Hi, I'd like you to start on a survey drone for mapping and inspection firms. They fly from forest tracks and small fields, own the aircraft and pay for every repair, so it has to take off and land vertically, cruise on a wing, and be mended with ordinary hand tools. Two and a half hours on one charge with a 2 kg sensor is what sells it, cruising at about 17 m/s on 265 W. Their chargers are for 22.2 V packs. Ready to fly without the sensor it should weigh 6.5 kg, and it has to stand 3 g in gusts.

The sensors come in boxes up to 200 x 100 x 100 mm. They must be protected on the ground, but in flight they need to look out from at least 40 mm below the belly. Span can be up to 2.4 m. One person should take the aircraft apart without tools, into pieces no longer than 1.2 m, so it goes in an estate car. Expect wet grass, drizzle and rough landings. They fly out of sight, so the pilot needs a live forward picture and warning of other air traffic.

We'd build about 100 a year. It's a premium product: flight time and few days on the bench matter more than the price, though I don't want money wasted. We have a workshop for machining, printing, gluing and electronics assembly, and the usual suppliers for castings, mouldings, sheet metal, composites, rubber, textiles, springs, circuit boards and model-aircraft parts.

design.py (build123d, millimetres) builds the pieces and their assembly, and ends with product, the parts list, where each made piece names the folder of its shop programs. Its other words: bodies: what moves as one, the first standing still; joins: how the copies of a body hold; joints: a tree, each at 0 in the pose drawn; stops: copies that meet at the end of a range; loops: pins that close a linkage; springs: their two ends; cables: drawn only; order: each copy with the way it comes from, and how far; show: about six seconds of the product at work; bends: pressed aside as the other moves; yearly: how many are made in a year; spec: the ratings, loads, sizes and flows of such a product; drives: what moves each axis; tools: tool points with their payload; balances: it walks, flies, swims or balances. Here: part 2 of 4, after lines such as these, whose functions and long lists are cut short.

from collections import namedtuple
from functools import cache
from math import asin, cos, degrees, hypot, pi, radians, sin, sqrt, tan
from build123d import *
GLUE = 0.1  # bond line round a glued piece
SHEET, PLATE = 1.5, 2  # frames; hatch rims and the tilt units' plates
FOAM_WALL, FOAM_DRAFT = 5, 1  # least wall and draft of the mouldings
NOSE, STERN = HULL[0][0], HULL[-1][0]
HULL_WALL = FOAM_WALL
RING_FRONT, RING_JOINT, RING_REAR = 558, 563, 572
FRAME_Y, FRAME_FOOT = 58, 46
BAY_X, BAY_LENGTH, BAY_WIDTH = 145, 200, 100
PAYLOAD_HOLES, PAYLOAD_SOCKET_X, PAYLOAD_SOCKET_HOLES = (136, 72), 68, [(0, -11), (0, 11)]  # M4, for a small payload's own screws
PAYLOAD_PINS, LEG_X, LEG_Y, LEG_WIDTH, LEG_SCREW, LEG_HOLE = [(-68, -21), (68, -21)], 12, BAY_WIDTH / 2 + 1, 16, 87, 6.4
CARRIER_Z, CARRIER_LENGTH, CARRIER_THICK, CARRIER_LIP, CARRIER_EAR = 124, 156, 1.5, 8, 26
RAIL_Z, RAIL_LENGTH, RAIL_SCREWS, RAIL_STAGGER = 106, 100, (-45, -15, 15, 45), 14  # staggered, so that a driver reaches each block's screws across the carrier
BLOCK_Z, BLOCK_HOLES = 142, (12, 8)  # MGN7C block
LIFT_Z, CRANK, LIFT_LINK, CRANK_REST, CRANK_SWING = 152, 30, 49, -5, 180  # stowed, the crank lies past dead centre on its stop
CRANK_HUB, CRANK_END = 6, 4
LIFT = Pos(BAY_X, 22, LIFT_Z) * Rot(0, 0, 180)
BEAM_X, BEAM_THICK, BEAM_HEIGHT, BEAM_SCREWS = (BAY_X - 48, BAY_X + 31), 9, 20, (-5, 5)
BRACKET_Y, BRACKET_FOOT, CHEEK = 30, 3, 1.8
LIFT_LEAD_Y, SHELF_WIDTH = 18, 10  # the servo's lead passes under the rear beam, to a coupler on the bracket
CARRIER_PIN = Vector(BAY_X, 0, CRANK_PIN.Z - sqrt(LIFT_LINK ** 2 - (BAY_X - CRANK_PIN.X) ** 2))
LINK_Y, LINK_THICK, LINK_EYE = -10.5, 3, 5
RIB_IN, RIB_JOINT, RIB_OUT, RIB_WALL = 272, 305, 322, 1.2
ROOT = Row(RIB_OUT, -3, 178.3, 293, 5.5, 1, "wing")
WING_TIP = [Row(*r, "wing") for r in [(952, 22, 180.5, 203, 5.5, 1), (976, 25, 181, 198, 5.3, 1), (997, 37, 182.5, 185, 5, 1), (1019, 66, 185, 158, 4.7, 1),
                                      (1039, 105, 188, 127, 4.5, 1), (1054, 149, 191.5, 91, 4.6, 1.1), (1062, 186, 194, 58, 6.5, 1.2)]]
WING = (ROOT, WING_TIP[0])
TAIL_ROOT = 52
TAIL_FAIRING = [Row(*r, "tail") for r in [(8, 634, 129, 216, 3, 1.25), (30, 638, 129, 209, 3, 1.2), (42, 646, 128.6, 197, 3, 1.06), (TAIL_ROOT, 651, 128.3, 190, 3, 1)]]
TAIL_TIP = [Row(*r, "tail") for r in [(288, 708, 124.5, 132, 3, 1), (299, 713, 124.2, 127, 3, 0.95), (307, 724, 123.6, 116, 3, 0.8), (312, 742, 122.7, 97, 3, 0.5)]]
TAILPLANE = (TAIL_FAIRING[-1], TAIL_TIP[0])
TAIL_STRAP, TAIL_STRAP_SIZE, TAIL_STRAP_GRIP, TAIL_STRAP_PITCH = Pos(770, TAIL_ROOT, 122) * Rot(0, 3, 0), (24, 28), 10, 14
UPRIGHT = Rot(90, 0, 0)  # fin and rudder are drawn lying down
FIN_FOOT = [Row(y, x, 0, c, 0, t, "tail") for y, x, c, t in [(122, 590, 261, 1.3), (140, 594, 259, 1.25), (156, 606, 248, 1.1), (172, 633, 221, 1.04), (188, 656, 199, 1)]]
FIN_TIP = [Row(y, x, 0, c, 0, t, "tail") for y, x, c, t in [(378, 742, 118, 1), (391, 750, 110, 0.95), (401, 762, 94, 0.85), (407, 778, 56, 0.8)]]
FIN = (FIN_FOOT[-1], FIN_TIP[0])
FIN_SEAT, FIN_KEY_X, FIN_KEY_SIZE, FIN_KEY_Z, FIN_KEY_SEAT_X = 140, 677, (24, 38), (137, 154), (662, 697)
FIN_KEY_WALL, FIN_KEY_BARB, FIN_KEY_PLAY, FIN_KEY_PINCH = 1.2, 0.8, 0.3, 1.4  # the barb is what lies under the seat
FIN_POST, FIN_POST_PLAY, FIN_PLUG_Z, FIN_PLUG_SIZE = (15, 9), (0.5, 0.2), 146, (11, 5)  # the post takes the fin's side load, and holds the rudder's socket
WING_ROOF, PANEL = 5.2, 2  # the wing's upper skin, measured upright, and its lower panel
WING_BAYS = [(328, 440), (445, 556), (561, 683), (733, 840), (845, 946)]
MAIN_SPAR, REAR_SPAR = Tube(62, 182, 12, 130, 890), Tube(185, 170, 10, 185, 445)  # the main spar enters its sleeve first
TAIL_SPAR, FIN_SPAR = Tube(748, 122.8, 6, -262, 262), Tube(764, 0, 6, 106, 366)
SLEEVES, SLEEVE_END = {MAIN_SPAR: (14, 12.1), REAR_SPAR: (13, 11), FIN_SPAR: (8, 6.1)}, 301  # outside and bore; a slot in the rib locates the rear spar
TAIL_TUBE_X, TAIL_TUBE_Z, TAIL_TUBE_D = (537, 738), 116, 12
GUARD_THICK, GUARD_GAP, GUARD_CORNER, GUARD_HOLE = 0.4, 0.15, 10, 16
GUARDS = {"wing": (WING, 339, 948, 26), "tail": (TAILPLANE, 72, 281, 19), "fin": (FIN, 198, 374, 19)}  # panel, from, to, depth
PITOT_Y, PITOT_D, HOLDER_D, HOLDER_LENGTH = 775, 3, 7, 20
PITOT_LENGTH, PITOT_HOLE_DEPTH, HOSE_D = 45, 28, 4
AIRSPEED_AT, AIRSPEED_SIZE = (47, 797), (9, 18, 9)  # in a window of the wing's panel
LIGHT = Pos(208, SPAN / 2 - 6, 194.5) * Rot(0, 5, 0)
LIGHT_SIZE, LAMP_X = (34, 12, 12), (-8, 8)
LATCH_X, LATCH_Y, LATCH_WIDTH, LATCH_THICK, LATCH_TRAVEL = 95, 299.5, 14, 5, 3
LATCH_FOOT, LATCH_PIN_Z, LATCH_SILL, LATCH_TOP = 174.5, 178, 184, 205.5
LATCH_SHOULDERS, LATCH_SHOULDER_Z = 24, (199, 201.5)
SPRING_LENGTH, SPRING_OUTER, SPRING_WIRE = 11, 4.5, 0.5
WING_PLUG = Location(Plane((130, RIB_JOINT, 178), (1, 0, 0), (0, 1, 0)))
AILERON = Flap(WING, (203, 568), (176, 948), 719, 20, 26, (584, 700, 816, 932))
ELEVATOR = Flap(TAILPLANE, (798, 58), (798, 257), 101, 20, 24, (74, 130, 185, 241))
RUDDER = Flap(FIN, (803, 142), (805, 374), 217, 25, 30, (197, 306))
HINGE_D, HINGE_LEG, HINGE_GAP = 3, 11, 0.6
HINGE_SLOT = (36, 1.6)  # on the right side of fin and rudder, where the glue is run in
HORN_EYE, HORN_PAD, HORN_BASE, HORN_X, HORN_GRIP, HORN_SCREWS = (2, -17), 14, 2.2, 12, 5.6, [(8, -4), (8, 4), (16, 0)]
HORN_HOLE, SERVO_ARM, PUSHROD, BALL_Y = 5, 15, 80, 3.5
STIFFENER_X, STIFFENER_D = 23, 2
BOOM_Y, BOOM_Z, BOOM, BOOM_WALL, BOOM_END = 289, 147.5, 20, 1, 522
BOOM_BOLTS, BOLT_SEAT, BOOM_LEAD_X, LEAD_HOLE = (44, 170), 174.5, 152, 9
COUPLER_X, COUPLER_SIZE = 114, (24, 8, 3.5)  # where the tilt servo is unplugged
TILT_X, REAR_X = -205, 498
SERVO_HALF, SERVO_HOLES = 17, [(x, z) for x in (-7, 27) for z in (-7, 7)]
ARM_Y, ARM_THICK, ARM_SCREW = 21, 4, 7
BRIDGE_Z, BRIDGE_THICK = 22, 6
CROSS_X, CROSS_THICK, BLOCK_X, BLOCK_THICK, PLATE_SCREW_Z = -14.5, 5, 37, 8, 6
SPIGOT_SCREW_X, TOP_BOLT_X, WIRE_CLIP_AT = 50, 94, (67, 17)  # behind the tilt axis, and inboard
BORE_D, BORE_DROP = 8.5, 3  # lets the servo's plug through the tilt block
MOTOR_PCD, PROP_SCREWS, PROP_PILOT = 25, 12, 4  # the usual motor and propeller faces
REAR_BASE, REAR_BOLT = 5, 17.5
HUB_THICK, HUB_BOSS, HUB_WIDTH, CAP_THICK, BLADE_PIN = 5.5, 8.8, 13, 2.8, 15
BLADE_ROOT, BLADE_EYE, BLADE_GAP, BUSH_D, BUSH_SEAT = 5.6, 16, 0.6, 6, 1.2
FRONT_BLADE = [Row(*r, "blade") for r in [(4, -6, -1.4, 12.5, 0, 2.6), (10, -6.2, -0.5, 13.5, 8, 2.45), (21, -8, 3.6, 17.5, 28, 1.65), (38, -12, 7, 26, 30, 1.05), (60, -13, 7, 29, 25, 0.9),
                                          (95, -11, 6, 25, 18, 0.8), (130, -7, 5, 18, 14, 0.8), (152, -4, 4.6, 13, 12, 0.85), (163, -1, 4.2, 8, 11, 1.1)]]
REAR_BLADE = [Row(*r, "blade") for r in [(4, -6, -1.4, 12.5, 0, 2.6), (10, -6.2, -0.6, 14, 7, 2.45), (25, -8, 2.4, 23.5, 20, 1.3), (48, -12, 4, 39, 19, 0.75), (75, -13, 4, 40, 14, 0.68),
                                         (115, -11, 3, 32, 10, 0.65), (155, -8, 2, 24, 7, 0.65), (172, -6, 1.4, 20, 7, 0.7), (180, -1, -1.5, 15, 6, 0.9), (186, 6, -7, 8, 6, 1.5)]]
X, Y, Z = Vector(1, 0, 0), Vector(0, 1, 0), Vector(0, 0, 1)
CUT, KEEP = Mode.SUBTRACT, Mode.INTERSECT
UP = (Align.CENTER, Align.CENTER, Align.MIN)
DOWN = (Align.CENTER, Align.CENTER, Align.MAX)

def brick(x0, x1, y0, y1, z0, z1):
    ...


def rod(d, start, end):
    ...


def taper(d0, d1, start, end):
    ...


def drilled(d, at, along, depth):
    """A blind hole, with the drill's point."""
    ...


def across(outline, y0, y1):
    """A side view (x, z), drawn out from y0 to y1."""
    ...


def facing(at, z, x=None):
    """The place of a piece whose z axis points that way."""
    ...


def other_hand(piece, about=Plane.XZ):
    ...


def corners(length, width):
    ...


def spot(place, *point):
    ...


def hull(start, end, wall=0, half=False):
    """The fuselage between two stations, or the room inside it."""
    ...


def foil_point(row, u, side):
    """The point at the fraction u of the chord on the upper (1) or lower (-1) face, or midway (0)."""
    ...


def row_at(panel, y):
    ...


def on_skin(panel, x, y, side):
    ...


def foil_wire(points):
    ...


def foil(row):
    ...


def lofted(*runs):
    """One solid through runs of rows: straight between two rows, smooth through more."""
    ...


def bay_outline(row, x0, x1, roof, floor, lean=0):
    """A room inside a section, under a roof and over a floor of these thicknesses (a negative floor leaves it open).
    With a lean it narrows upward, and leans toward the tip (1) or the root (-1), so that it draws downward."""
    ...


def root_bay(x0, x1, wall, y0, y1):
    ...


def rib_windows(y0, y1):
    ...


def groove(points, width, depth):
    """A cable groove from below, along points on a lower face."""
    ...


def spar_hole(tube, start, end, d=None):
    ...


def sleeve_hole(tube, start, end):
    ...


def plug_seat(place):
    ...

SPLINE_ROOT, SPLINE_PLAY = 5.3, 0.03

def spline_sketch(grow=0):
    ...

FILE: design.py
def carrier_cutouts():
    with BuildSketch() as cutouts:
        with Locations(corners(80, 49)):  # the bracket's screws and the servo's coupler are reached through these
            RectangleRounded(36, 33, 6)
        with Locations(PAYLOAD_PINS):
            Circle(2)
        with Locations(corners(*PAYLOAD_HOLES)):  # for self-clinching nuts
            Circle(2.7)
        with Locations((PAYLOAD_SOCKET_X, 0)):
            RectangleRounded(9, 14, 1)
            with Locations(PAYLOAD_SOCKET_HOLES):
                Circle(1.45)
    return cutouts.sketch


def carrier_flange(side):
    """The side view of a flange, from the carrier's underside up."""
    half, ear = CARRIER_LENGTH / 2, side * RAIL_STAGGER
    return [(-half, 0), (half, 0), (half, CARRIER_LIP), (ear + 12, CARRIER_LIP), (ear + 10, CARRIER_EAR), (ear - 10, CARRIER_EAR), (ear - 12, CARRIER_LIP), (-half, CARRIER_LIP)]


RELIEF = 2  # between a leg and the flange on either hand of it
RELIEF_Y = BAY_WIDTH / 2 - 2 * CARRIER_THICK - RELIEF / 2


def leg_notch():
    """Clears the right flange for its leg, with a round-ended relief on either hand."""
    with BuildSketch() as notch:
        with Locations((-LEG_X, RELIEF_Y)):
            Rectangle(LEG_WIDTH + 2 * RELIEF, 40, align=(Align.CENTER, Align.MIN))
            with GridLocations(LEG_WIDTH + RELIEF, 0, 2, 1):
                Circle(RELIEF / 2)
    return notch.sketch


def leg_sketch(start):
    """y runs down the leg, from the carrier's underside."""
    with BuildSketch() as leg:
        with Locations((0, start)):
            Rectangle(LEG_WIDTH, LEG_SCREW - start, align=(Align.CENTER, Align.MIN))
        with Locations((0, LEG_SCREW)):
            Circle(LEG_WIDTH / 2)
            Circle(LEG_HOLE / 2, mode=CUT)
        with Locations((0, LEG_SCREW / 2)):
            SlotOverall(LEG_SCREW - 26, LEG_WIDTH / 2, rotation=90, mode=CUT)
    return leg.sketch


def block_holes(side):
    return [(side * RAIL_STAGGER + x, BLOCK_Z - CARRIER_Z + z) for x, z in corners(*BLOCK_HOLES)]


LUG_SCREWS, LUG_FOOT, LUG_TAP_DEPTH = (-8, 8), CARRIER_Z + CARRIER_THICK - CARRIER_PIN.Z, 7.5
LUG_HOLES = [(Vector(x, LUG_FOOT, 3), Vector(0, 1, 0)) for x in LUG_SCREWS]


def carrier_leg():
    """The right leg, with the bend that it hangs from."""
    t = CARRIER_THICK
    with BuildPart() as leg:
        with BuildSketch(Plane.YZ.offset(-LEG_X)):
            with Locations((LEG_Y - t, -t)):
                Circle(2 * t)
                Circle(t, mode=CUT)
                Rectangle(2 * t, 2 * t, align=(Align.MIN, Align.MIN), mode=KEEP)
            with Locations((RELIEF_Y, 0)):
                Rectangle(LEG_Y - t - RELIEF_Y, t, align=(Align.MIN, Align.MIN))
        extrude(amount=LEG_WIDTH / 2, both=True)
        extrude(facing((-LEG_X, LEG_Y, 0), Y, X) * leg_sketch(t), t, dir=(0, 1, 0))
    return leg.part


def make_payload_carrier():
    with BuildPart() as carrier:
        with BuildSketch(Plane.YZ):
            with Locations((0, 30)):
                RectangleRounded(BAY_WIDTH, 60, 2 * CARRIER_THICK)
                RectangleRounded(BAY_WIDTH - 2 * CARRIER_THICK, 60 - 2 * CARRIER_THICK, CARRIER_THICK, mode=CUT)
        extrude(amount=CARRIER_LENGTH / 2, both=True)
        add(across(carrier_flange(-1), -BAY_WIDTH, 0) + across(carrier_flange(1), 0, BAY_WIDTH), mode=KEEP)
        for turn in (Rot(0, 0, 0), Rot(0, 0, 180)):
            extrude(turn * leg_notch(), CARRIER_EAR, dir=(0, 0, 1), mode=CUT)
            add(turn * carrier_leg())
        extrude(carrier_cutouts(), CARRIER_THICK, dir=(0, 0, 1), mode=CUT)
        add([rod(2.4, (x, s * BAY_WIDTH / 4, z), (x, s * BAY_WIDTH, z)) for s in (-1, 1) for x, z in block_holes(s)], mode=CUT)
        add([rod(2.9, (x, 0, 0), (x, 0, CARRIER_THICK)) for x in LUG_SCREWS], mode=CUT)
    return carrier.part


def make_carrier_lug():
    """Drawn about the link's pin, lying on its back."""
    with BuildPart() as lug:
        with BuildSketch() as sketch:
            with Locations((0, (LUG_FOOT + 4.5) / 2)):
                Rectangle(24, 4.5 - LUG_FOOT)
            fillet(sketch.vertices().group_by(Axis.Y)[-1], 3)
        extrude(amount=6)
        with Locations((0, 0, 6)):
            Hole(1.5)
        add(tapped(LUG_HOLES, LUG_TAP_DEPTH), mode=CUT)
    return lug.part


CRANK_FLANK = asin((CRANK_HUB - CRANK_END) / CRANK)


def make_lift_crank():
    with BuildPart() as crank:
        with BuildSketch():
            Circle(CRANK_HUB)
            with Locations((CRANK, 0)):
                Circle(CRANK_END)
            flank = [(x + r * sin(CRANK_FLANK), r * cos(CRANK_FLANK)) for x, r in ((CRANK, CRANK_END), (0, CRANK_HUB))]
            Polygon(*flank, *[(x, -y) for x, y in flank[::-1]], align=None)
            add(spline_sketch(SPLINE_PLAY), mode=CUT)
        extrude(amount=ARM_THICK)
        with Locations((CRANK, 0, ARM_THICK)):
            Hole(1.5)
    return crank.part


def make_lift_link():
    with BuildPart() as link:
        with BuildSketch():
            with Locations((LIFT_LINK / 2, 0)):
                SlotCenterToCenter(LIFT_LINK, 10)
        extrude(amount=LINK_THICK)
        with Locations((0, 0, LINK_THICK), (LIFT_LINK, 0, LINK_THICK)):
            Hole(LINK_EYE / 2)
    return link.part


def bush_profile(shoulder):
    """A link's bush, clamped by its screw: the link runs on it with 0.08 of play, beside a collar of that length."""
    return [(1.6, 0), (3.5, 0), (3.5, shoulder), (2.46, shoulder), (2.46, shoulder + LINK_THICK - 0.1), (2.16, shoulder + LINK_THICK + 0.2), (1.6, shoulder + LINK_THICK + 0.2)]


CRANK_FACE = LIFT.position.Y - ARM_Y - ARM_THICK
CRANK_COLLAR = CRANK_FACE - LINK_Y - LINK_THICK - 0.1
WASHER_PROFILE = [(1.6, -0.5), (2.1, -0.5), (2.1, 0), (4.8, 0), (5, 0.2), (5, 1), (1.6, 1)]
HOLDER_PROFILE = [(PITOT_D / 2 + 0.05, 0), (HOLDER_D / 2, 0), (HOLDER_D / 2, HOLDER_LENGTH - 1), (HOLDER_D / 2 - 1, HOLDER_LENGTH), (PITOT_D / 2 + 0.05, HOLDER_LENGTH)]


def turned(profile):
    with BuildPart() as piece:
        with BuildSketch(Plane.XZ):
            Polygon(*profile, align=None)
        revolve(axis=Axis.Z)
    return piece.part


def make_link_bush():
    return turned(bush_profile(CRANK_COLLAR))


def make_lift_beam():
    """A channel that stays between the side frames, with inserts for the bracket's screws; x points away from the servo."""
    back, half = -BEAM_THICK / 2, BEAM_HEIGHT / 2
    with BuildPart() as beam:
        Box(BEAM_THICK, 2 * FRAME_Y, BEAM_HEIGHT)
        for y0, y1 in ((10 - FRAME_Y, -BRACKET_Y - 4), (4 - BRACKET_Y, BRACKET_Y - 4), (BRACKET_Y + 4, FRAME_Y - 10)):
            add(brick(back + SHEET, -back, y0, y1, SHEET - half, half - SHEET), mode=CUT)
        for s in (-1, 1):
            add([rod(2.3, (0, s * FRAME_Y, z), (0, s * (FRAME_Y - 10), z)) for z in BEAM_SCREWS], mode=CUT)
            add(rod(4, (0, s * BRACKET_Y, -half), (0, s * BRACKET_Y, half)), mode=CUT)
    return beam.part


LIFT_COUPLER = facing((BEAM_X[1] - BEAM_THICK / 2 - 0.3 + COUPLER_SIZE[0] / 2, LIFT_LEAD_Y, LIFT_Z - BEAM_HEIGHT / 2 - BRACKET_FOOT), -Z, X)


def make_lift_bracket():
    """Two cheeks that take the servo, between two walls whose feet are screwed up against the beams; it comes out through the bay with the whole lift."""
    front, rear = (x + way * (BEAM_THICK / 2 + 0.3) for x, way in zip(BEAM_X, (1, -1)))
    seat, inner, outer = LIFT_Z - BEAM_HEIGHT / 2, LIFT.position.Y - SERVO_HALF, LIFT.position.Y + SERVO_HALF + CHEEK
    foot, edge = seat - BRACKET_FOOT, -BRACKET_Y - 5
    with BuildPart() as bracket:
        for wall, x, way in zip((front, rear), BEAM_X, (1, -1)):
            with BuildSketch(Plane.YZ.offset(wall)):
                Polygon((edge, foot), (outer, foot), (outer, LIFT_Z + 11), (inner, LIFT_Z + 16), (CRANK_FACE, LIFT_Z + 16), (edge, seat + 3), align=None)
            extrude(amount=CHEEK, dir=(way, 0, 0))
            for y in (-BRACKET_Y, BRACKET_Y):
                add(brick(*sorted((wall, x - way * BEAM_THICK / 2)), y - 5, y + 5, foot, seat))
                add(rod(3.4, (x, y, foot), (x, y, seat)), mode=CUT)
        for y0 in (inner - CHEEK, outer - CHEEK):
            y1 = y0 + CHEEK
            add(brick(front, rear, y0, y1, LIFT_Z - 11, LIFT_Z + 11))
            add([rod(2.5, (BAY_X - x, y0, LIFT_Z + z), (BAY_X - x, y1, LIFT_Z + z)) for x, z in SERVO_HOLES], mode=CUT)
            add([rod(8.6, (BAY_X, y0, LIFT_Z), (BAY_X, y1, LIFT_Z)), brick(BAY_X - 4.3, BAY_X + 4.3, y0, y1, LIFT_Z - 11, LIFT_Z)], mode=CUT)
        add(LIFT_COUPLER * brick(-COUPLER_SIZE[0] / 2 - CHEEK, COUPLER_SIZE[0] / 2, -SHELF_WIDTH / 2, SHELF_WIDTH / 2, -CHEEK, 0))  # the coupler's shelf
        flank = Pos(BAY_X, 0, LIFT_Z) * Rot(0, -CRANK_REST - degrees(CRANK_FLANK), 0)
        add(flank * brick(CRANK_HUB + 0.02, rear - BAY_X - 1, CRANK_FACE, inner, 10.7, 15.5))  # the crank's stop
    return bracket.part


# ---------------------------------------------------------------- control surfaces and their linkages

def hinge_frame(flap, y):
    """On the hinge line at that station: x aft and level, y along the hinge; the linkage lies toward -z."""
    a, b = (on_skin(flap.panel, *end, 0) for end in (flap.start, flap.end))
    way = (b - a).normalized()
    aft = Vector(way.Y, -way.X, 0).normalized()
    return Location(Plane(a + (b - a) * ((y - a.Y) / (b.Y - a.Y)), aft, aft.cross(way)))


def flap_length(flap):
    return (hinge_frame(flap, flap.end[1]).position - hinge_frame(flap, flap.start[1]).position).length


def hinge_places(flap):
    return [hinge_frame(flap, y) for y in flap.hinges]


def hinge_slots(flap):
    length, width = (size / 2 for size in HINGE_SLOT)
    return [place * brick(-length, length, -width, width, -20, -1) for place in hinge_places(flap)] if flap is RUDDER else []


def hinge_holes(flap, way):
    """Where the hinges' legs go: at, along, depth."""
    return [(spot(p, way * HINGE_GAP, 0, 0), Plane(p).x_dir * way, HINGE_LEG) for p in hinge_places(flap)]


Linkage = namedtuple("Linkage", "frame horn servo arm eye")


@cache
def linkage(flap):
    """The horn's place, and the servo's axis, the arm's end and the horn's eye in the hinge's frame."""
    frame = hinge_frame(flap, flap.horn)
    height = lambda x, side: on_skin(flap.panel, *tuple(spot(frame, x, 0, 0))[:2], side).Z - frame.position.Z
    drop, shaft = height(HORN_X, 0), height(-PUSHROD, -1) + 6
    eye = Vector(HORN_EYE[0], 0, HORN_EYE[1] + drop)
    x = eye.X - sqrt(PUSHROD ** 2 - (shaft - SERVO_ARM - eye.Z) ** 2)
    return Linkage(frame, frame * Pos(0, 0, drop), Vector(x, 0, shaft), Vector(x, 0, shaft - SERVO_ARM), eye)


def servo_place(flap):
    link = linkage(flap)
    return link.frame * facing(link.servo, (0, 1, 0), (1, 0, 0))


def servo_pocket(flap):
    link = linkage(flap)
    with BuildSketch() as outline:
        with Locations((-8, -19)):
            Rectangle(29 + 2 * GLUE, 30 + 2 * GLUE)
        with Locations((-8, -9.7)):
            Rectangle(41, 6)
        with Locations((0, 1)):
            Rectangle(30, 16)
    return link.frame * Pos(link.servo) * Pos(0, 0, 6) * Solid.extrude(outline.sketch.face(), (0, 0, -24))


def flap_notch(flap):
    return hinge_frame(flap, flap.start[1]) * brick(-HINGE_GAP, 90, -1 - 4 * (flap is RUDDER), flap_length(flap) + 1, -40, 40)


def stiffener_ends(flap):
    points = [spot(hinge_frame(flap, y), STIFFENER_X, 0, 0) for y in (flap.start[1] + 8, flap.end[1] - 8)]
    return [on_skin(flap.panel, p.X, p.Y, -1) + Vector(0, 0, STIFFENER_D / 2 + 0.2) for p in points]


def stiffener_place(flap):
    a, b = stiffener_ends(flap)
    return facing(a, b - a)


def horn_holes(flap):
    return [(spot(linkage(flap).horn, x, y, HORN_GRIP / 2), -Plane(linkage(flap).horn).z_dir, HORN_GRIP + 3) for x, y in HORN_SCREWS]


def flap_blank(flap):
    """A control surface as moulded: a bevelled nose, the horn's seats and the stiffener's groove."""
    bevel, pad = 19 * tan(radians(flap.throw)), HORN_PAD / 2 + GLUE
    outline = [(HINGE_GAP, -1), (HINGE_GAP + bevel, -20), (90, -30), (90, 30), (HINGE_GAP + bevel, 20), (HINGE_GAP, 1)]
    a, b = stiffener_ends(flap)
    run = (b - a).normalized()
    with BuildPart() as surface:
        add(lofted((row_at(flap.panel, flap.start[1] - 9), row_at(flap.panel, flap.end[1] + 9))))
        add(hinge_frame(flap, flap.start[1]) * across(outline, 0, flap_length(flap)), mode=KEEP)
        for z0, z1 in ((HORN_GRIP / 2, 15), (-15, -HORN_GRIP / 2)):
            add(linkage(flap).horn * brick(-1, HORN_X + pad, -pad, pad, z0, z1), mode=CUT)
        add(groove([a - run * 0.5, b + run * 0.5], STIFFENER_D + GLUE, STIFFENER_D / 2 + GLUE / 2), mode=CUT)
        for slot in hinge_slots(flap):
            add(slot, mode=CUT)
    return surface.part


@cache
def control_surface(flap):
    with BuildPart() as surface:
        add(flap_blank(flap))
        add([drilled(HINGE_D + GLUE, *hole) for hole in hinge_holes(flap, 1)], mode=CUT)
        add([drilled(HORN_HOLE, *hole) for hole in horn_holes(flap)], mode=CUT)
    return surface.part


def make_aileron_right():
    return control_surface(AILERON)


def make_aileron_left():
    return other_hand(make_aileron_right())


def make_elevator_right():
    return control_surface(ELEVATOR)


def make_elevator_left():
    return other_hand(make_elevator_right())


def make_rudder():
    return control_surface(RUDDER)


def make_control_horn():
    seat = -HORN_GRIP / 2
    with BuildPart() as horn:
        with BuildSketch(Plane.XY.offset(seat)):
            with Locations((HORN_X, 0)):
                RectangleRounded(HORN_PAD, HORN_PAD, 2)
            with Locations(HORN_SCREWS):
                Circle(1.25, mode=CUT)
        extrude(amount=-HORN_BASE)
        with BuildSketch(Plane.XZ):
            Polygon((5.5, seat - 1), (HORN_EYE[0] - 2.8, HORN_EYE[1] + 1), (HORN_EYE[0] + 2.3, HORN_EYE[1] - 1.9), (13.8, seat - 1), align=None)
            with Locations(HORN_EYE):
                Circle(3.2)
                Circle(1.1, mode=CUT)
        extrude(amount=1, both=True)
    return horn.part


def make_horn_back_plate():
    with BuildPart() as plate:
        with BuildSketch(Plane.XY.offset(HORN_GRIP / 2)):
            with Locations((HORN_X, 0)):
                RectangleRounded(HORN_PAD, HORN_PAD, 2)
        extrude(amount=2)
        with Locations([(x, y, HORN_GRIP / 2) for x, y in HORN_SCREWS]):  # posts through the foam, on which the screws clamp the horn
            Cylinder(HORN_HOLE / 2 - GLUE, HORN_GRIP, align=DOWN)
        with Locations([(x, y, HORN_GRIP / 2 + 2) for x, y in HORN_SCREWS]):
            Hole(0.85)
    return plate.part


# ---------------------------------------------------------------- leading-edge guards

def guard_place(kind):
    """x along the leading edge, z forward."""
    panel, start, end, depth = GUARDS[kind]
    a, b = (foil_point(row_at(panel, y), 0, 1) for y in (start, end))
    way = (b - a).normalized()
    return Location(Plane(a, way, Vector(-way.Y, way.X, 0).normalized()))


def guard_length(kind):
    panel, start, end, depth = GUARDS[kind]
    return (foil_point(row_at(panel, end), 0, 1) - foil_point(row_at(panel, start), 0, 1)).length


def guard_nose(kind, grow):
    """The leading edge, grown by that much, in the guard's frame."""
    panel, start, end, depth = GUARDS[kind]
    sections = []
    for row in (row_at(panel, start - 25), row_at(panel, end + 25)):
        at = lambda k: foil_point(row, (depth + 7) / row.chord * (k / 10) ** 2, 1 if k < 0 else -1)
        points = [at(k) + Vector(0, 1, 0).cross(at(k - 0.01) - at(k + 0.01)).normalized() * -grow for k in range(-10, 11)]
        sections.append(foil_wire(points))
    return guard_place(kind).inverse() * Solid.make_loft(sections, ruled=True)


def pitot_place():
    return facing(foil_point(row_at(WING, PITOT_Y), 0, 1) + Vector(HOLDER_LENGTH - 4, 0, 0), (-1, 0, 0), (0, 0, 1))


def pitot_on_guard():
    return spot(guard_place("wing").inverse() * pitot_place(), 0, 0, HOLDER_LENGTH - 4).X


@cache
def guard(kind):
    length, depth = guard_length(kind), GUARDS[kind][3]
    with BuildPart() as film:
        add(guard_nose(kind, GUARD_GAP + GUARD_THICK))
        with BuildSketch(Plane.XZ):
            with Locations((length / 2, 0)):
                RectangleRounded(length, 2 * depth, GUARD_CORNER)
        extrude(amount=40, both=True, mode=KEEP)
        add(guard_nose(kind, GUARD_GAP), mode=CUT)
        if kind == "wing":
            add(rod(GUARD_HOLE, (pitot_on_guard(), -30, 0), (pitot_on_guard(), 30, 0)), mode=CUT)
    return film.part


def make_wing_guard_right():
    return guard("wing")


def make_wing_guard_left():
    return other_hand(guard("wing"))


def make_tailplane_guard_right():
    return guard("tail")


def make_tailplane_guard_left():
    return other_hand(guard("tail"))


def make_fin_guard():
    return guard("fin")

# ---------------------------------------------------------------- outer wings

@cache
def panel_place():
    """The wing's flat underside."""
    a, b, c = on_skin(WING, 60, 400, -1), on_skin(WING, 160, 400, -1), on_skin(WING, 60, 900, -1)
    return Location(Plane(a, b - a, (b - a).cross(c - a)))


def chord_x(y, u):
    return foil_point(row_at(WING, y), u, -1).X


def on_panel(x, y):
    return tuple(spot(panel_place().inverse(), on_skin(WING, x, y, -1)))[:2]


def hinge_x(y):
    return hinge_frame(AILERON, y).position.X


BAY_END, HINGE_STRIP, SPAR_SADDLE = 0.87, 17, 3.5  # share of the chord; foam ahead of the hinge line, and behind a spar's middle


def panel_sketch(grow=0):
    first, step, last = RIB_OUT + (-2 if grow else 0.2), WING_BAYS[1][1] + 5, WING_BAYS[-1][1] + 5
    outline = [(chord_x(first, 0.085), first), (chord_x(first, BAY_END) + 5, first), (chord_x(step, BAY_END) + 5, step), (hinge_x(step) - HINGE_STRIP + 4, step + 1),
               (hinge_x(last) - HINGE_STRIP + 4, last), (chord_x(last, 0.085), last)]
    with BuildSketch() as sketch:
        Polygon(*[on_panel(x, y) for x, y in outline], align=None)
        if grow:
            offset(amount=grow, kind=Kind.INTERSECTION)
    return sketch.sketch


def make_wing_panel():
    """Closes the wing's bays from below."""
    x, y = on_panel(*tuple(spot(servo_place(AILERON), -4, 0, -12.5))[:2])
    with BuildPart() as panel:
        with BuildSketch():
            add(panel_sketch())
            with Locations((x - 3, y)):
                RectangleRounded(50, 48, 3, mode=CUT)
            with Locations(on_panel(*AIRSPEED_AT)):
                RectangleRounded(AIRSPEED_SIZE[0] + 2 * GLUE, AIRSPEED_SIZE[1] + 2 * GLUE, 1.9, mode=CUT)
        extrude(amount=PANEL, dir=(0, 0, 1))
    return panel.part


def tip_lead():
    """The way of the light's lead under the tip."""
    over_panel = [on_skin(WING, 120, WING_BAYS[-1][1] + y, -1) + Vector(0, 0, PANEL + 1) for y in (-3, 8)]
    return over_panel + [foil_point(row, u, -1) + Vector(0, 0, 1) for row, u in zip(WING_TIP[1:5], (0.52, 0.55, 0.56, 0.6))] + [spot(LIGHT, -9, -9, -3), spot(LIGHT, -8, -4.4, -3)]


@cache
def wing_skin():
    return lofted(WING, WING_TIP)


def wing_bay(ends, front, back):
    """A drafted bay, open below, between two stations and two lines along the span."""
    return Solid.make_loft([bay_outline(row_at(WING, y), front(y), back(y), WING_ROOF, -2, lean) for y, lean in zip(ends, (1, -1))], ruled=True)


@cache
def wing_rooms():
    """What the lower half of the wing's mould forms."""
    rooms = [panel_place() * Pos(0, 0, PANEL) * Solid.extrude(panel_sketch(GLUE).face(), (0, 0, -8))]
    # Each spar lies in a saddle under the roof, against a web on its front side
    web = lambda spar: spar.x - spar.d / 2 - GLUE - FOAM_WALL
    nose, back = lambda y: chord_x(y, 0.1), lambda y: hinge_x(y) - HINGE_STRIP if y > AILERON.start[1] - 10 else chord_x(y, BAY_END)
    for k, ends in enumerate(WING_BAYS):
        rooms.append(wing_bay(ends, nose, lambda y: web(MAIN_SPAR)))
        rooms.append(wing_bay(ends, lambda y: MAIN_SPAR.x + SPAR_SADDLE, back if k else lambda y: web(REAR_SPAR)))
    rooms.append(wing_bay(WING_BAYS[0], lambda y: REAR_SPAR.x + SPAR_SADDLE, back))
    beside_servo = (WING_BAYS[2][1] + FOAM_WALL, WING_BAYS[3][0] - FOAM_WALL)
    rooms.append(wing_bay(beside_servo, nose, lambda y: web(MAIN_SPAR)))
    for spar in (MAIN_SPAR, REAR_SPAR):
        half = spar.d / 2 + GLUE
        rooms.append(spar_hole(spar, RIB_OUT - 2, spar.end + 1).fuse(brick(spar.x - half, spar.x + half, RIB_OUT - 2, spar.end + 1, 150, spar.z)).clean())
    rooms.append(groove([on_skin(WING, 84, y, -1) for y in (RIB_OUT - 2, 850)], 14, PANEL + 8))
    rooms.append(groove([on_skin(WING, 130, y, -1) for y in (RIB_OUT - 2, 335)], 24, PANEL + 19))
    rooms.append(groove([on_skin(WING, 62, y, -1) for y in (780, 820)], 34, PANEL + 10))
    rooms.append(groove([on_skin(WING, 95, y, -1) for y in (668, 740)], 20, PANEL + 7.5))
    rooms.append(groove(tip_lead(), 6, 1.4))
    rooms.append(servo_pocket(AILERON))
    length, width, height = (v / 2 + GLUE for v in LIGHT_SIZE)
    return rooms + [flap_notch(AILERON), Pos(LIGHT.position) * brick(-length - 0.5, length + 0.5, -width, 20, -30, 30)]


def wing_holes():
    """Drilled after moulding: diameter, at, along, depth."""
    return [(HINGE_D + GLUE, *hole) for hole in hinge_holes(AILERON, -1)] + [(HOLDER_D + GLUE, spot(pitot_place(), 0, 0, HOLDER_LENGTH - 4), Vector(1, 0, 0), PITOT_HOLE_DEPTH)]


@cache
def make_wing_right():
    with BuildPart() as wing:
        add(wing_skin(), clean=False)
        for room in wing_rooms():
            add(room, mode=CUT, clean=False)
        add([drilled(*hole) for hole in wing_holes()], mode=CUT, clean=False)
    return wing.part


def make_wing_left():
    return other_hand(make_wing_right())


def make_pitot_holder():
    return turned(HOLDER_PROFILE)


def make_light_housing():
    """z points outboard; the lamps go in from the back."""
    length, width, height = LIGHT_SIZE
    with BuildPart() as housing:
        Box(length, height, width)
        fillet(housing.edges().group_by(Axis.Z)[-1], 2)
        add(brick(-12, 12, -4.5, 4.5, -width / 2, 0.6), mode=CUT)
        with Locations([(x, 0, width / 2) for x in LAMP_X]):
            CounterSinkHole(1.55, 2.8)
    return housing.part


def rib_shell(y0, y1, solid):
    """A hollow length of the root section, with what stays solid in it."""
    with BuildPart() as rib:
        extrude(Face(foil(ROOT._replace(y=y0))), y1 - y0, dir=(0, 1, 0))
        bosses = [spar_hole(spar, y0, y1, SLEEVES[spar][0] + 3) for spar in (MAIN_SPAR, REAR_SPAR)]
        add(root_bay(1, 270, RIB_WALL + 0.1, y0 + RIB_WALL, y1 - RIB_WALL).cut(*bosses, *solid), mode=CUT)
    return rib.part


def latch_box(grow, z0, z1, width=LATCH_WIDTH):
    return brick(LATCH_X - width / 2 - grow, LATCH_X + width / 2 + grow, LATCH_Y - LATCH_THICK / 2 - grow, LATCH_Y + LATCH_THICK / 2 + grow, z0, z1)


def spar_mouth(spar, play, slot):
    """The way through the rib's face to a sleeve, with a funnel; drawn out fore and aft, it locates its spar only up and down."""
    with BuildPart() as mouth:
        for y, flare in ((SLEEVE_END, 0), (RIB_JOINT - 1.5, 0), (RIB_JOINT, 2.6)):
            with BuildSketch(Plane.XZ.offset(-y)):
                with Locations((spar.x, spar.z)):
                    d = spar.d + play + flare
                    SlotOverall(d + slot, d) if slot else Circle(d / 2)
        loft(ruled=True)
    return mouth.part


def boom_seat(grow):
    half = BOOM / 2 + grow
    return brick(-20, 320, BOOM_Y - half - 0.15, BOOM_Y + half + 0.15, 120, BOOM_Z + half)


@cache
def make_boom_rib_right():
    top, recess = BOOM_Z + BOOM / 2, LATCH_SHOULDER_Z[0] - LATCH_TRAVEL - 2
    posts = [rod(12.5, (x, BOOM_Y, 150), (x, BOOM_Y, 210)) for x in BOOM_BOLTS]
    with BuildPart() as rib:
        add(rib_shell(RIB_IN, RIB_JOINT, [*posts, boom_seat(1.5), latch_box(2.5, 150, 210), latch_box(1.6, recess - 1.4, 210, LATCH_SHOULDERS)]))
        add([brick(x - 9, x + 9, BOOM_Y - 12.5, BOOM_Y + 12.5, top - 5, on_skin(WING, x, RIB_OUT, -1).Z + 2) for x in BOOM_BOLTS])  # saddles
        add(boom_seat(0), mode=CUT)
        add(rib_windows(RIB_IN - 1, RIB_IN + RIB_WALL + 0.1), mode=CUT)
        add([root_bay(x0, x1, 5, RIB_JOINT - RIB_WALL - 0.1, RIB_JOINT + 1) for x0, x1 in ((10, 50), (197, 238))], mode=CUT)
        add([sleeve_hole(spar, RIB_IN - 1, SLEEVE_END) for spar in (MAIN_SPAR, REAR_SPAR)], mode=CUT)
        add([spar_mouth(MAIN_SPAR, 0.5, 0), spar_mouth(REAR_SPAR, 0.25, 1)], mode=CUT)
        for x in BOOM_BOLTS:
            add([rod(4.5, (x, BOOM_Y, 150), (x, BOOM_Y, 210)), rod(9.5, (x, BOOM_Y, BOLT_SEAT), (x, BOOM_Y, 210))], mode=CUT)
        add([latch_box(0.2, LATCH_FOOT - LATCH_TRAVEL - 0.5, 210), latch_box(0.2, recess, 210, LATCH_SHOULDERS)], mode=CUT)
        add(rod(5, (LATCH_X, LATCH_Y, LATCH_FOOT - SPRING_LENGTH), (LATCH_X, LATCH_Y, LATCH_FOOT)), mode=CUT)
        add(rod(2 + GLUE, (LATCH_X, RIB_JOINT - 12, LATCH_PIN_Z), (LATCH_X, RIB_JOINT, LATCH_PIN_Z)), mode=CUT)
        add(brick(LATCH_X - 4.3, LATCH_X + 4.3, RIB_JOINT - 14, RIB_JOINT, LATCH_SILL - 2.3, LATCH_SILL + 3.8), mode=CUT)
        add(plug_seat(WING_PLUG), mode=CUT)
    return rib.part


def make_boom_rib_left():
    return other_hand(make_boom_rib_right())


@cache
def make_root_rib_right():
    near, far, low = LATCH_Y + LATCH_THICK / 2 + 0.3, LATCH_Y - LATCH_THICK / 2 - 0.3, LATCH_SILL - 2
    with BuildPart() as rib:
        add(rib_shell(RIB_JOINT, RIB_OUT, [brick(LATCH_X - 4, LATCH_X + 4, RIB_JOINT, RIB_JOINT + 5, 150, 210)]))
        add(rib_windows(RIB_OUT - RIB_WALL - 0.1, RIB_OUT + 1), mode=CUT)
        add([root_bay(x0, x1, 5, RIB_JOINT - 1, RIB_JOINT + RIB_WALL + 0.1) for x0, x1 in ((10, 50), (197, 238))], mode=CUT)
        add([spar_hole(spar, RIB_JOINT - 1, RIB_OUT + 1) for spar in (MAIN_SPAR, REAR_SPAR)], mode=CUT)
        add(plug_seat(WING_PLUG), mode=CUT)
        with BuildSketch(Plane.YZ.offset(LATCH_X)):  # the latch's tongue, with its lead-in and notch
            Polygon((RIB_JOINT, low), (RIB_JOINT, low + 5.5), (far - 5, low + 5.5), (far - 5, low + 2.6), (far - 1.2, low), (far, low), (far, LATCH_SILL + 0.1), (near, LATCH_SILL + 0.1), (near, low), align=None)
        extrude(amount=4, both=True)
    return rib.part


def make_root_rib_left():
    return other_hand(make_root_rib_right())


def make_wing_latch():
    """Drawn lying down; y is the height above the floor."""
    low, high = LATCH_SHOULDER_Z
    with BuildPart() as latch:
        with BuildSketch() as sketch:
            with Locations((0, (LATCH_FOOT + LATCH_TOP) / 2)):
                RectangleRounded(LATCH_WIDTH, LATCH_TOP - LATCH_FOOT, 1)
            with Locations((0, (low + high) / 2)):
                RectangleRounded(LATCH_SHOULDERS, high - low, 0.6)
            fillet(sketch.vertices().filter_by(lambda v: abs(v.X) < LATCH_WIDTH / 2 + 0.1 and low - 0.1 < v.Y < high + 0.1), 1.6)
            with Locations((0, LATCH_SILL + 3.7)):
                RectangleRounded(10.6, 7.4, 1.1, mode=CUT)
            with Locations((0, LATCH_PIN_Z + LATCH_TRAVEL / 2)):
                SlotOverall(2.2 + LATCH_TRAVEL, 2.2, rotation=90, mode=CUT)
        extrude(amount=LATCH_THICK)
    return latch.part


def make_latch_spring():
    return tube(SPRING_OUTER, SPRING_OUTER - 2 * SPRING_WIRE, SPRING_LENGTH)


# ---------------------------------------------------------------- tail

def fin_side():
    """All above the fin's seat."""
    return across([(620, 157), (700, 147.5), (772, FIN_SEAT), (880, FIN_SEAT), (880, 430), (620, 430)], -80, 80)


def key_slot(ends, top):
    """Across the fin's foot, so that a finger reaches the key from each side."""
    return brick(ends[0] - GLUE, ends[1] + GLUE, -39, 39, FIN_KEY_Z[0] - GLUE, top + GLUE)


FIN_KEY_ENDS = (FIN_KEY_X - FIN_KEY_SIZE[0] / 2, FIN_KEY_X + FIN_KEY_SIZE[0] / 2)


@cache
def tail_cone_skin():
    foot = UPRIGHT * lofted(FIN_FOOT)
    heel = brick(820, STERN + 1, 0, 3.3, 125, 150)  # thick enough to fill
    return hull(RING_REAR, STERN, half=True).fuse(foot & brick(RING_REAR, 900, 0, 99, 0, 200)).fuse(heel).fuse(lofted(TAIL_FAIRING)) - fin_side()


TAIL_LEAD_X, TAIL_LEAD_Z = 684, 125
CONE_ROOM_END, CONE_BLOCK = 822, (714, 774, 99)  # the block holds the tail tube's end, the tailplanes' spar and the fin's sleeve: from, to, underside


@cache
def tail_cone_rooms():
    room = hull(RING_REAR - 2, CONE_ROOM_END, HULL_WALL).cut(brick(655, STERN, -99, 99, FIN_SEAT - 8, 220), brick(*CONE_BLOCK[:2], -99, 99, CONE_BLOCK[2], 220))
    return [*room.solids(), rod(TAIL_TUBE_D + 2 * GLUE, (700, 0, TAIL_TUBE_Z), (TAIL_TUBE_X[1] + 1, 0, TAIL_TUBE_Z)), spar_hole(TAIL_SPAR, -5, TAIL_ROOT + 2),
            UPRIGHT * sleeve_hole(FIN_SPAR, FIN_SPAR.start - 1, FIN_SEAT + 4),
            rod(LEAD_HOLE, (TAIL_LEAD_X, -5, TAIL_LEAD_Z), (TAIL_LEAD_X, TAIL_ROOT + 2, TAIL_LEAD_Z)), key_slot(FIN_KEY_ENDS, FIN_KEY_Z[1]), key_slot(FIN_KEY_SEAT_X, FIN_KEY_Z[0] + PLATE),
            brick(FIN_KEY_ENDS[0] - 0.5, FIN_KEY_ENDS[1] + 0.5, -5, FIN_KEY_SIZE[1] / 2 + 2, FIN_SEAT - 9, FIN_KEY_Z[0] + 1)]


@cache
def make_tail_cone_right():
    with BuildPart() as cone:
        add(tail_cone_skin(), clean=False)
        for room in tail_cone_rooms() + tail_strap_seats():
            add(room, mode=CUT, clean=False)
    return cone.part


def make_tail_cone_left():
    return other_hand(make_tail_cone_right())


@cache
def fin_skin():
    return lofted(FIN_FOOT, FIN, FIN_TIP) & (UPRIGHT.inverse() * fin_side())


FIN_GROOVE, FIN_GROOVE_WIDTH = [(707, 186), (705, 172), (717, 158), (717, 140)], 8  # from the servo down to the seat
FIN_POCKET = (FIN_KEY_X - 8, 717, 172, 8)  # from, to, top, width: takes the rudder's lead on from the groove to its plug


def fin_groove():
    """The rudder servo's lead lies in it, on the fin's right side."""
    with BuildPart() as way:
        with BuildSketch(Plane.XY.offset(1.5)):
            with BuildLine():
                FilletPolyline(*FIN_GROOVE, radius=12)
                offset(amount=FIN_GROOVE_WIDTH / 2)
            make_face()
        extrude(amount=-20, taper=-FOAM_DRAFT)
    return way.part


@cache
def fin_rooms():
    return [servo_pocket(RUDDER), fin_groove(), *hinge_slots(RUDDER), flap_notch(RUDDER), UPRIGHT.inverse() * key_slot(FIN_KEY_ENDS, FIN_KEY_Z[1])]


def fin_bores():
    """Formed by a side core."""
    x0, x1, top, width = FIN_POCKET
    with BuildPart() as pocket:
        with BuildSketch(Plane.XZ.offset(-top)):
            with Locations(((x0 + x1) / 2, 0)):
                RectangleRounded(x1 - x0, width, 3)
        extrude(amount=top - FIN_SEAT + 60, taper=-FOAM_DRAFT)
    return [spar_hole(FIN_SPAR, FIN_SEAT - 60, FIN_SPAR.end + 1), pocket.part]


def make_fin():
    with BuildPart() as fin:
        add(fin_skin(), clean=False)
        for room in fin_rooms() + fin_bores():
            add(room, mode=CUT, clean=False)
        add([drilled(HINGE_D + GLUE, *hole) for hole in hinge_holes(RUDDER, -1)], mode=CUT, clean=False)
    return fin.part


FIN_PLUG = Pos(FIN_KEY_X, 0, FIN_PLUG_Z)


def fin_plug_seat():
    length, width = (size / 2 + GLUE for size in FIN_PLUG_SIZE)
    return FIN_PLUG * brick(-length, length, -width, width, -20, 20)


def make_fin_key():
    """Its bridge is bonded into the fin; a pinch of 10 N on its legs frees their hooks from the seat. Its shroud fits the seat's post, so that no side load comes on the legs."""
    (length, width), (low, top) = FIN_KEY_SIZE, FIN_KEY_Z
    outer, inner, hook = width / 2, width / 2 - FIN_KEY_WALL, low - FIN_KEY_PLAY
    barb = outer + FIN_KEY_PLAY + FIN_KEY_BARB
    leg = [(inner, top - SHEET), (inner, low - 4.5), (outer - 0.4, low - 4.5), (barb, hook - 0.6), (barb, hook), (outer, hook), (outer, top)]
    mouth, rim = [size + 2 * play for size, play in zip(FIN_POST, FIN_POST_PLAY)], low + PLATE + 0.5
    with BuildPart() as key:
        with BuildSketch(Plane.YZ.offset(FIN_KEY_X)):
            Polygon(*leg, *[(-y, z) for y, z in leg[::-1]], align=None)
        extrude(amount=length / 2, both=True)
        with Locations((FIN_KEY_X, 0, rim)):
            Box(*(size + 2 * SHEET for size in mouth), top - rim, align=UP)
            Box(*mouth, FIN_PLUG_Z + FIN_KEY_PLAY - rim, align=UP, mode=CUT)
        add(fin_plug_seat(), mode=CUT)
    return key.part


def make_fin_key_seat():
    (length, width), (x0, x1) = FIN_KEY_SIZE, FIN_KEY_SEAT_X
    with BuildPart() as seat:
        with BuildSketch(Plane.XY.offset(FIN_KEY_Z[0])):
            with Locations(((x0 + x1) / 2, 0)):
                RectangleRounded(x1 - x0, width + 9, 1.5)
            with Locations((FIN_KEY_X, 0)):  # the bar between the slots ends the pinch
                Rectangle(length + 1.2, width + 2 * FIN_KEY_PLAY, mode=CUT)
                Rectangle(length + 1.2, width - 2 * (FIN_KEY_WALL + FIN_KEY_PINCH))
        extrude(amount=PLATE)
        with Locations((FIN_KEY_X, 0, FIN_KEY_Z[0])):
            Box(*FIN_POST, FIN_PLUG_Z - FIN_KEY_Z[0], align=UP)
        chamfer(seat.edges().group_by(Axis.Z)[-1], 1)
        add(fin_plug_seat(), mode=CUT)
    return seat.part


@cache
def tailplane_skin():
    return lofted(TAILPLANE, TAIL_TIP)


@cache
def tailplane_rooms():
    lead = groove([on_skin(TAILPLANE, x, y, -1) for x, y in ((TAIL_LEAD_X, TAIL_ROOT - 1), (TAIL_LEAD_X + 2, 60), (700, 72))], 12, 9)
    return [servo_pocket(ELEVATOR), lead, flap_notch(ELEVATOR)]


def tailplane_bores():
    """Formed by a side core."""
    return [spar_hole(TAIL_SPAR, TAIL_ROOT - 60, TAIL_SPAR.end + 1)]


@cache
def make_tailplane_right():
    with BuildPart() as tailplane:
        add(tailplane_skin(), clean=False)
        for room in tailplane_rooms() + tailplane_bores() + tail_strap_seats():
            add(room, mode=CUT, clean=False)
        add([drilled(HINGE_D + GLUE, *hole) for hole in hinge_holes(ELEVATOR, -1)], mode=CUT, clean=False)
    return tailplane.part


def make_tailplane_left():
    return other_hand(make_tailplane_right())


def tail_strap_seats():
    """Half in the cone and half in the tailplane; the holes for the anchors' posts are drilled."""
    (length, width), grip = (size / 2 + GLUE for size in TAIL_STRAP_SIZE), TAIL_STRAP_GRIP / 2
    seats = [brick(-length, length, -width, width, *ends) for ends in ((grip, 20), (-20, -grip))]
    holes = [rod(HORN_HOLE, (x, y, -grip - 1), (x, y, grip + 1)) for x, y in corners(TAIL_STRAP_PITCH, TAIL_STRAP_PITCH)]
    return [TAIL_STRAP * tool for tool in seats + holes]


def make_tailplane_anchor():
    """Is bonded into the foam from above, and takes two of the strap's screws in its posts."""
    (length, width), grip = TAIL_STRAP_SIZE, TAIL_STRAP_GRIP / 2
    posts = (-TAIL_STRAP_PITCH / 2, TAIL_STRAP_PITCH / 2)
    with BuildPart() as anchor:
        with BuildSketch(Plane.XY.offset(grip)):
            RectangleRounded(length, width / 2 - 2 * GLUE, 2)
        extrude(amount=PLATE)
        with Locations([(x, 0, grip) for x in posts]):
            Cylinder(HORN_HOLE / 2 - GLUE, TAIL_STRAP_GRIP, align=DOWN)
        with Locations([(x, 0, grip + PLATE) for x in posts]):
            Hole(0.85)
    return anchor.part


def make_tailplane_strap():
    with BuildPart() as strap:
        with BuildSketch(Plane.XY.offset(-TAIL_STRAP_GRIP / 2)):
            RectangleRounded(*TAIL_STRAP_SIZE, 2)
            with Locations(corners(TAIL_STRAP_PITCH, TAIL_STRAP_PITCH)):
                Circle(1.25, mode=CUT)
        extrude(amount=-PLATE)
    return strap.part


# ---------------------------------------------------------------- booms and tilt units

REAR_BOLTS = (REAR_X - REAR_BOLT, REAR_X + REAR_BOLT)
BOOM_HOLES, BOOM_CORNER = [(4.5, 6, BOOM_BOLTS), (3.4, 5, REAR_BOLTS), (2.9, 4, [TILT_X + TOP_BOLT_X])], 1.5  # bolt above, crush sleeve below


def side_holes(width, places):
    """M2.5 holes in both ends of a piece that lies between two plates: at, along."""
    return [(Vector(s * width, y, z), Vector(-s, 0, 0)) for s in (-1, 1) for y, z in places]


TAP_DEPTH = 7


def tapped(holes, depth=TAP_DEPTH):
    return [drilled(2.05, at, along, depth + 1).fuse(rod(2.5, at, at + along * depth)) for at, along in holes]


TILT_BLOCK_SIDES = side_holes(SERVO_HALF, [(-PLATE_SCREW_Z, BLOCK_THICK / 2), (PLATE_SCREW_Z, BLOCK_THICK / 2)])
SPIGOT, SPIGOT_SIDE, LEAD_IN, TOP_TAP_DEPTH = 16, BOOM - 2 * BOOM_WALL - 0.2, 0.4, (6.9, 5.7)
TILT_BLOCK_TOPS = [(Vector(0, side / 2, x - BLOCK_X + BLOCK_THICK / 2), Vector(0, -1, 0)) for side, x in ((BOOM, BLOCK_X), (SPIGOT_SIDE, SPIGOT_SCREW_X))]
CROSS_PLATE_SIDES = side_holes(SERVO_HALF, [(-PLATE_SCREW_Z, CROSS_THICK / 2), (PLATE_SCREW_Z, CROSS_THICK / 2)])
BRIDGE_SIDES = side_holes(ARM_Y, [(-ARM_SCREW, BRIDGE_THICK / 2), (ARM_SCREW, BRIDGE_THICK / 2)])
IDLER_SEAT, IDLER_BORE, BRIDGE_TAP_DEPTH = (10.03, 3), 9, 5  # the bearing is set in retaining compound


def make_tilt_block():
    """Its spigot points up, into the boom."""
    with BuildPart() as block:
        with BuildSketch():
            RectangleRounded(2 * SERVO_HALF, BOOM, 1)
        extrude(amount=BLOCK_THICK)
        with BuildSketch(Plane.XY.offset(BLOCK_THICK)):
            RectangleRounded(SPIGOT_SIDE, SPIGOT_SIDE, 1)
        extrude(amount=SPIGOT)
        chamfer(block.edges().group_by(Axis.Z)[-1], LEAD_IN)
        with Locations((0, -BORE_DROP, BLOCK_THICK + SPIGOT)):
            Hole(BORE_D / 2)
        with Locations([(x, 4.5, BLOCK_THICK + SPIGOT) for x in (-5, 5)]):  # lightening holes
            Hole(2.5)
        add(tapped(TILT_BLOCK_SIDES), mode=CUT)
        for hole, depth in zip(TILT_BLOCK_TOPS, TOP_TAP_DEPTH):
            add(tapped([hole], depth), mode=CUT)
    return block.part


def make_tilt_cross_plate():
    with BuildPart() as plate:
        with BuildSketch():
            RectangleRounded(2 * SERVO_HALF, 21, 1)
            with Locations((-4.5, 0)):
                SlotOverall(11, 6, rotation=90, mode=CUT)
            with Locations((4.5, 0)):
                SlotOverall(11, 6, rotation=90, mode=CUT)
        extrude(amount=CROSS_THICK)
        add(tapped(CROSS_PLATE_SIDES), mode=CUT)
    return plate.part


def make_tilt_side_plate():
    front, rear = CROSS_X - 4, BLOCK_X + BLOCK_THICK / 2
    with BuildPart() as plate:
        with BuildSketch():
            with Locations(((front + rear) / 2, 0)):
                RectangleRounded(rear - front, 22, 3.5)
            for turn in (-10, 10):
                with Locations(Location((15, turn * 0.4), -turn)):
                    SlotOverall(15, 3, mode=CUT)
        extrude(amount=PLATE)
        for d, places in ((8.5, [(0, 0)]), (2.4, SERVO_HOLES), (2.9, [(x, s * PLATE_SCREW_Z) for x in (CROSS_X, BLOCK_X) for s in (-1, 1)])):
            with Locations([(x, z, PLATE) for x, z in places]):
                Hole(d / 2)
    return plate.part


def make_tilt_top_plate():
    """Ties the tilt block to the boom, and carries the wire clip on its ear; it is turned over for the right boom."""
    front, rear, side, (x, y) = BLOCK_X - 5, TOP_BOLT_X + 6, BOOM / 2, WIRE_CLIP_AT
    with BuildPart() as plate:
        with BuildSketch() as sketch:
            Polygon((front, -side), (rear, -side), (rear, side), (x + 18, side), (x + 4, y + 4), (x - 4, y + 4), (x - 11, side), (front, side), align=None)
            fillet(sketch.vertices(), 3)
        extrude(amount=PLATE)
        with Locations([(along, 0, PLATE) for along in (BLOCK_X, SPIGOT_SCREW_X, TOP_BOLT_X)]):
            Hole(1.45)
        with Locations((x, y, PLATE)):
            Hole(1.2)
    return plate.part


def make_wire_clip():
    """Holds the three phase wires against the boom, ahead of their loop; x points up and z inboard."""
    reach = WIRE_CLIP_AT[1] - BOOM / 2
    with BuildPart() as clip:
        with BuildSketch(Plane.XZ):
            Polygon((-7.5, 0), (-5.1, 0), (-5.1, 3.3), (5.1, 3.3), (5.1, 0), (BOOM / 2, 0), (BOOM / 2, reach + 3), (0, reach + 3), (-7.5, 5), align=None)
        extrude(amount=4, both=True)
        add(rod(1.8, (-3, 0, reach), (BOOM / 2, 0, reach)), mode=CUT)
    return clip.part


def arm_blank():
    top = BRIDGE_Z + BRIDGE_THICK / 2
    with BuildPart() as arm:
        with BuildSketch() as sketch:
            Polygon((-5.7, -7), (5.7, -7), (ARM_SCREW + 4, top + 3), (-ARM_SCREW - 4, top + 3), align=None)
            fillet(sketch.vertices().group_by(Axis.Y)[0], 6.5)
            fillet(sketch.vertices().group_by(Axis.Y)[-1], 2.5)
            with BuildSketch(mode=CUT) as window:
                Polygon((-3.4, 8), (3.4, 8), (5.8, top - 4.5), (-5.8, top - 4.5), align=None)
                fillet(window.vertices(), 2.2)
        extrude(amount=ARM_THICK)
        with Locations([(s * ARM_SCREW, top, ARM_THICK) for s in (-1, 1)]):
            Hole(1.45)
    return arm.part


def make_tilt_drive_arm():
    with BuildPart() as arm:
        add(arm_blank())
        extrude(spline_sketch(SPLINE_PLAY), ARM_THICK, dir=(0, 0, 1), mode=CUT)
    return arm.part


def make_tilt_idler_arm():
    with BuildPart() as arm:
        add(arm_blank())
        with Locations((0, 0, ARM_THICK)):  # seat for an MR106 bearing
            CounterBoreHole(IDLER_BORE / 2, IDLER_SEAT[0] / 2, IDLER_SEAT[1])
            CounterSinkHole(IDLER_SEAT[0] / 2, IDLER_SEAT[0] / 2 + LEAD_IN, 1, counter_sink_angle=90)
    return arm.part


MOTOR_HOLES = [(MOTOR_PCD / 2 * cos(radians(a)), MOTOR_PCD / 2 * sin(radians(a))) for a in (45, 135, 225, 315)]
SINK = 6.8  # countersink for an ISO 10642 M3


def make_tilt_bridge():
    """Drawn with its underside up."""
    with BuildPart() as bridge:
        with BuildSketch():
            RectangleRounded(2 * ARM_Y, 28, 3)
            Circle(6, mode=CUT)
        extrude(amount=BRIDGE_THICK)
        with Locations([(x, y, BRIDGE_THICK) for x, y in MOTOR_HOLES]):
            CounterSinkHole(1.7, SINK / 2, counter_sink_angle=90)
        add(tapped(BRIDGE_SIDES, BRIDGE_TAP_DEPTH), mode=CUT)
    return bridge.part


def make_pivot_washer():
    return turned(WASHER_PROFILE)


BASE_HOLES = [(-REAR_BOLT, 0), (REAR_BOLT, 0)]


def make_rear_motor_base():
    """Drawn with its underside up."""
    with BuildPart() as base:
        Cylinder(22, REAR_BASE, align=UP)
        with Locations((0, 0, REAR_BASE)):
            Hole(6)
            with Locations(MOTOR_HOLES):
                CounterSinkHole(1.7, SINK / 2, counter_sink_angle=90)
            with Locations(BASE_HOLES):
                Hole(1.5)
    return base.part


# ---------------------------------------------------------------- propellers

BLADE_PINS, HUB_HOLES = [(0, -BLADE_PIN), (0, BLADE_PIN)], [(-PROP_SCREWS / 2, 0), (PROP_SCREWS / 2, 0)]
CAP_Z, SEAT_LEAD_IN = HUB_THICK + BLADE_ROOT + BLADE_GAP, 0.3
BUSH_LENGTH = BLADE_ROOT + BLADE_GAP + 2 * BUSH_SEAT
BUSH_PROFILE = [(1.6, 0), (BUSH_D / 2 - 0.02, 0), (BUSH_D / 2 - 0.02, BUSH_LENGTH), (1.6, BUSH_LENGTH)]


def hub_sketch():
    with BuildSketch() as hub:
        SlotCenterToCenter(2 * BLADE_PIN, HUB_WIDTH, rotation=90)
        Circle(10)
        fillet(hub.vertices().filter_by(lambda v: abs(v.Y) < 10), 6)
    return hub.sketch


def bush_seats(top):
    seat = rod(BUSH_D, (0, 0, 0), (0, 0, -BUSH_SEAT)) + taper(BUSH_D + 2 * SEAT_LEAD_IN, BUSH_D, (0, 0, 0), (0, 0, -SEAT_LEAD_IN))
    return [Pos(x, y, top) * seat for x, y in BLADE_PINS]


def make_propeller_hub():
    with BuildPart() as hub:
        extrude(hub_sketch(), HUB_THICK, dir=(0, 0, 1))
        with BuildSketch(Plane.XY.offset(HUB_THICK)):
            SlotOverall(19, 9)
        extrude(amount=HUB_BOSS - HUB_THICK)
        for d, places in ((PROP_PILOT + 0.1, [(0, 0)]), (3.2, HUB_HOLES), (3, BLADE_PINS)):
            with Locations([(x, y, HUB_BOSS) for x, y in places]):
                Hole(d / 2)
        add(bush_seats(HUB_THICK), mode=CUT)
    return hub.part


def make_propeller_cap():
    """Drawn with its underside up. It is clamped on the two bushes and ties them together."""
    with BuildPart() as cap:
        extrude(hub_sketch(), CAP_THICK, dir=(0, 0, 1))
        for d, places in ((6.2, HUB_HOLES), (3.2, BLADE_PINS)):
            with Locations([(x, y, CAP_THICK) for x, y in places]):
                Hole(d / 2)
        add(bush_seats(CAP_THICK), mode=CUT)
    return cap.part


def make_blade_bush():
    return turned(BUSH_PROFILE)


@cache
def blade(rows):
    """A blade along y about its bush; it turns anticlockwise. Blades are weighed and paired within 0.05 g, and each rotor is balanced."""
    with BuildPart() as piece:
        add(lofted(rows))
        Cylinder(BLADE_EYE / 2, BLADE_ROOT)
        Hole(BUSH_D / 2 + 0.08)
    return piece.part


def make_front_blade_ccw():
    return blade(tuple(FRONT_BLADE))


def make_front_blade_cw():
    return other_hand(make_front_blade_ccw(), Plane.YZ)


def make_rear_blade_ccw():
    return blade(tuple(REAR_BLADE))


def make_rear_blade_cw():
    return other_hand(make_rear_blade_ccw(), Plane.YZ)


# ---------------------------------------------------------------- bought parts

HEADS = {"ISO4762": {2: (3.8, 2), 3: (5.5, 3), 4: (7, 4)}, "ISO7380": {2.5: (4.7, 1.4), 3: (5.7, 1.65)}, "ISO7045": {2: (4, 1.6)},
         "ISO10642": {3: (6.72, 1.86)}, "TAPPING": {2.2: (4.2, 1.83), 2.9: (5.5, 2.41)}}
SCREWS = {"Rail screw": "ISO4762 M2x6", "Block screw": "ISO7045 M2x4", "Servo screw": "ISO7045 M2x6", "Ball stud": "ISO4762 M2x10",
          "Plate screw": "ISO7380 M2.5x8", "Arm screw": "ISO7380 M2.5x8", "Lug screw": "ISO7380 M2.5x8", "Socket screw": "ISO7380 M2.5x6", "Top plate bolt": "ISO7380 M2.5x28",
          "Pivot screw": "ISO7380 M3x8", "Bracket screw": "ISO7380 M3x8", "Link screw": "ISO7380 M3x12", "Board screw": "ISO7380 M3x5", "Blade screw": "ISO7380 M3x14", "Hub screw": "ISO7380 M3x14",
          "Motor screw": "ISO10642 M3x10", "Base bolt": "ISO4762 M3x25", "Boom bolt": "ISO4762 M4x45",
          "Antenna screw": "TAPPING 2.2x6.5", "Horn screw": "TAPPING 2.2x9.5", "Tailplane screw": "TAPPING 2.2x9.5", "Clip screw": "TAPPING 2.2x12", "Beam screw": "TAPPING 2.9x9.5", "Stop screw": "TAPPING 2.9x9.5"}

def screw(name):
    standard, size = SCREWS[name].split()
    d, length = map(float, size.lstrip("M").split("x"))
    width, height = HEADS[standard][d]
    r, rim = d / 2, width / 2
    head = {"ISO4762": [(r, 0), (rim, 0), (rim, height * 0.9), (rim * 0.9, height), (0, height)], "ISO10642": [(r, -height), (rim, 0), (0, 0)]}.get(
        standard, [(r, 0), (rim, 0), (rim, height * 0.2), (rim * 0.85, height * 0.55), (rim * 0.45, height), (0, height)])
    point = (0.2 * r, 0.8 * d) if standard == "TAPPING" else (0.76 * r, 0.12 * d)
    with BuildPart() as piece:
        add(turned([(0, -length), (point[0], -length), (r, point[1] - length), *head]))
        with BuildSketch(Plane.XY.offset(head[-1][1])):
            RegularPolygon(0.33 * d, 6, major_radius=False)
        extrude(amount=-0.55 * height, mode=CUT)
    return piece.part


def nut(d, flats, height, collar=0):
    with BuildPart() as piece:
        with BuildSketch():
            RegularPolygon(flats / 2, 6, major_radius=False)
        extrude(amount=height)
        Cylinder(flats / 2 - 0.2, height + collar, align=UP)
        Hole(d / 2)
    return piece.part
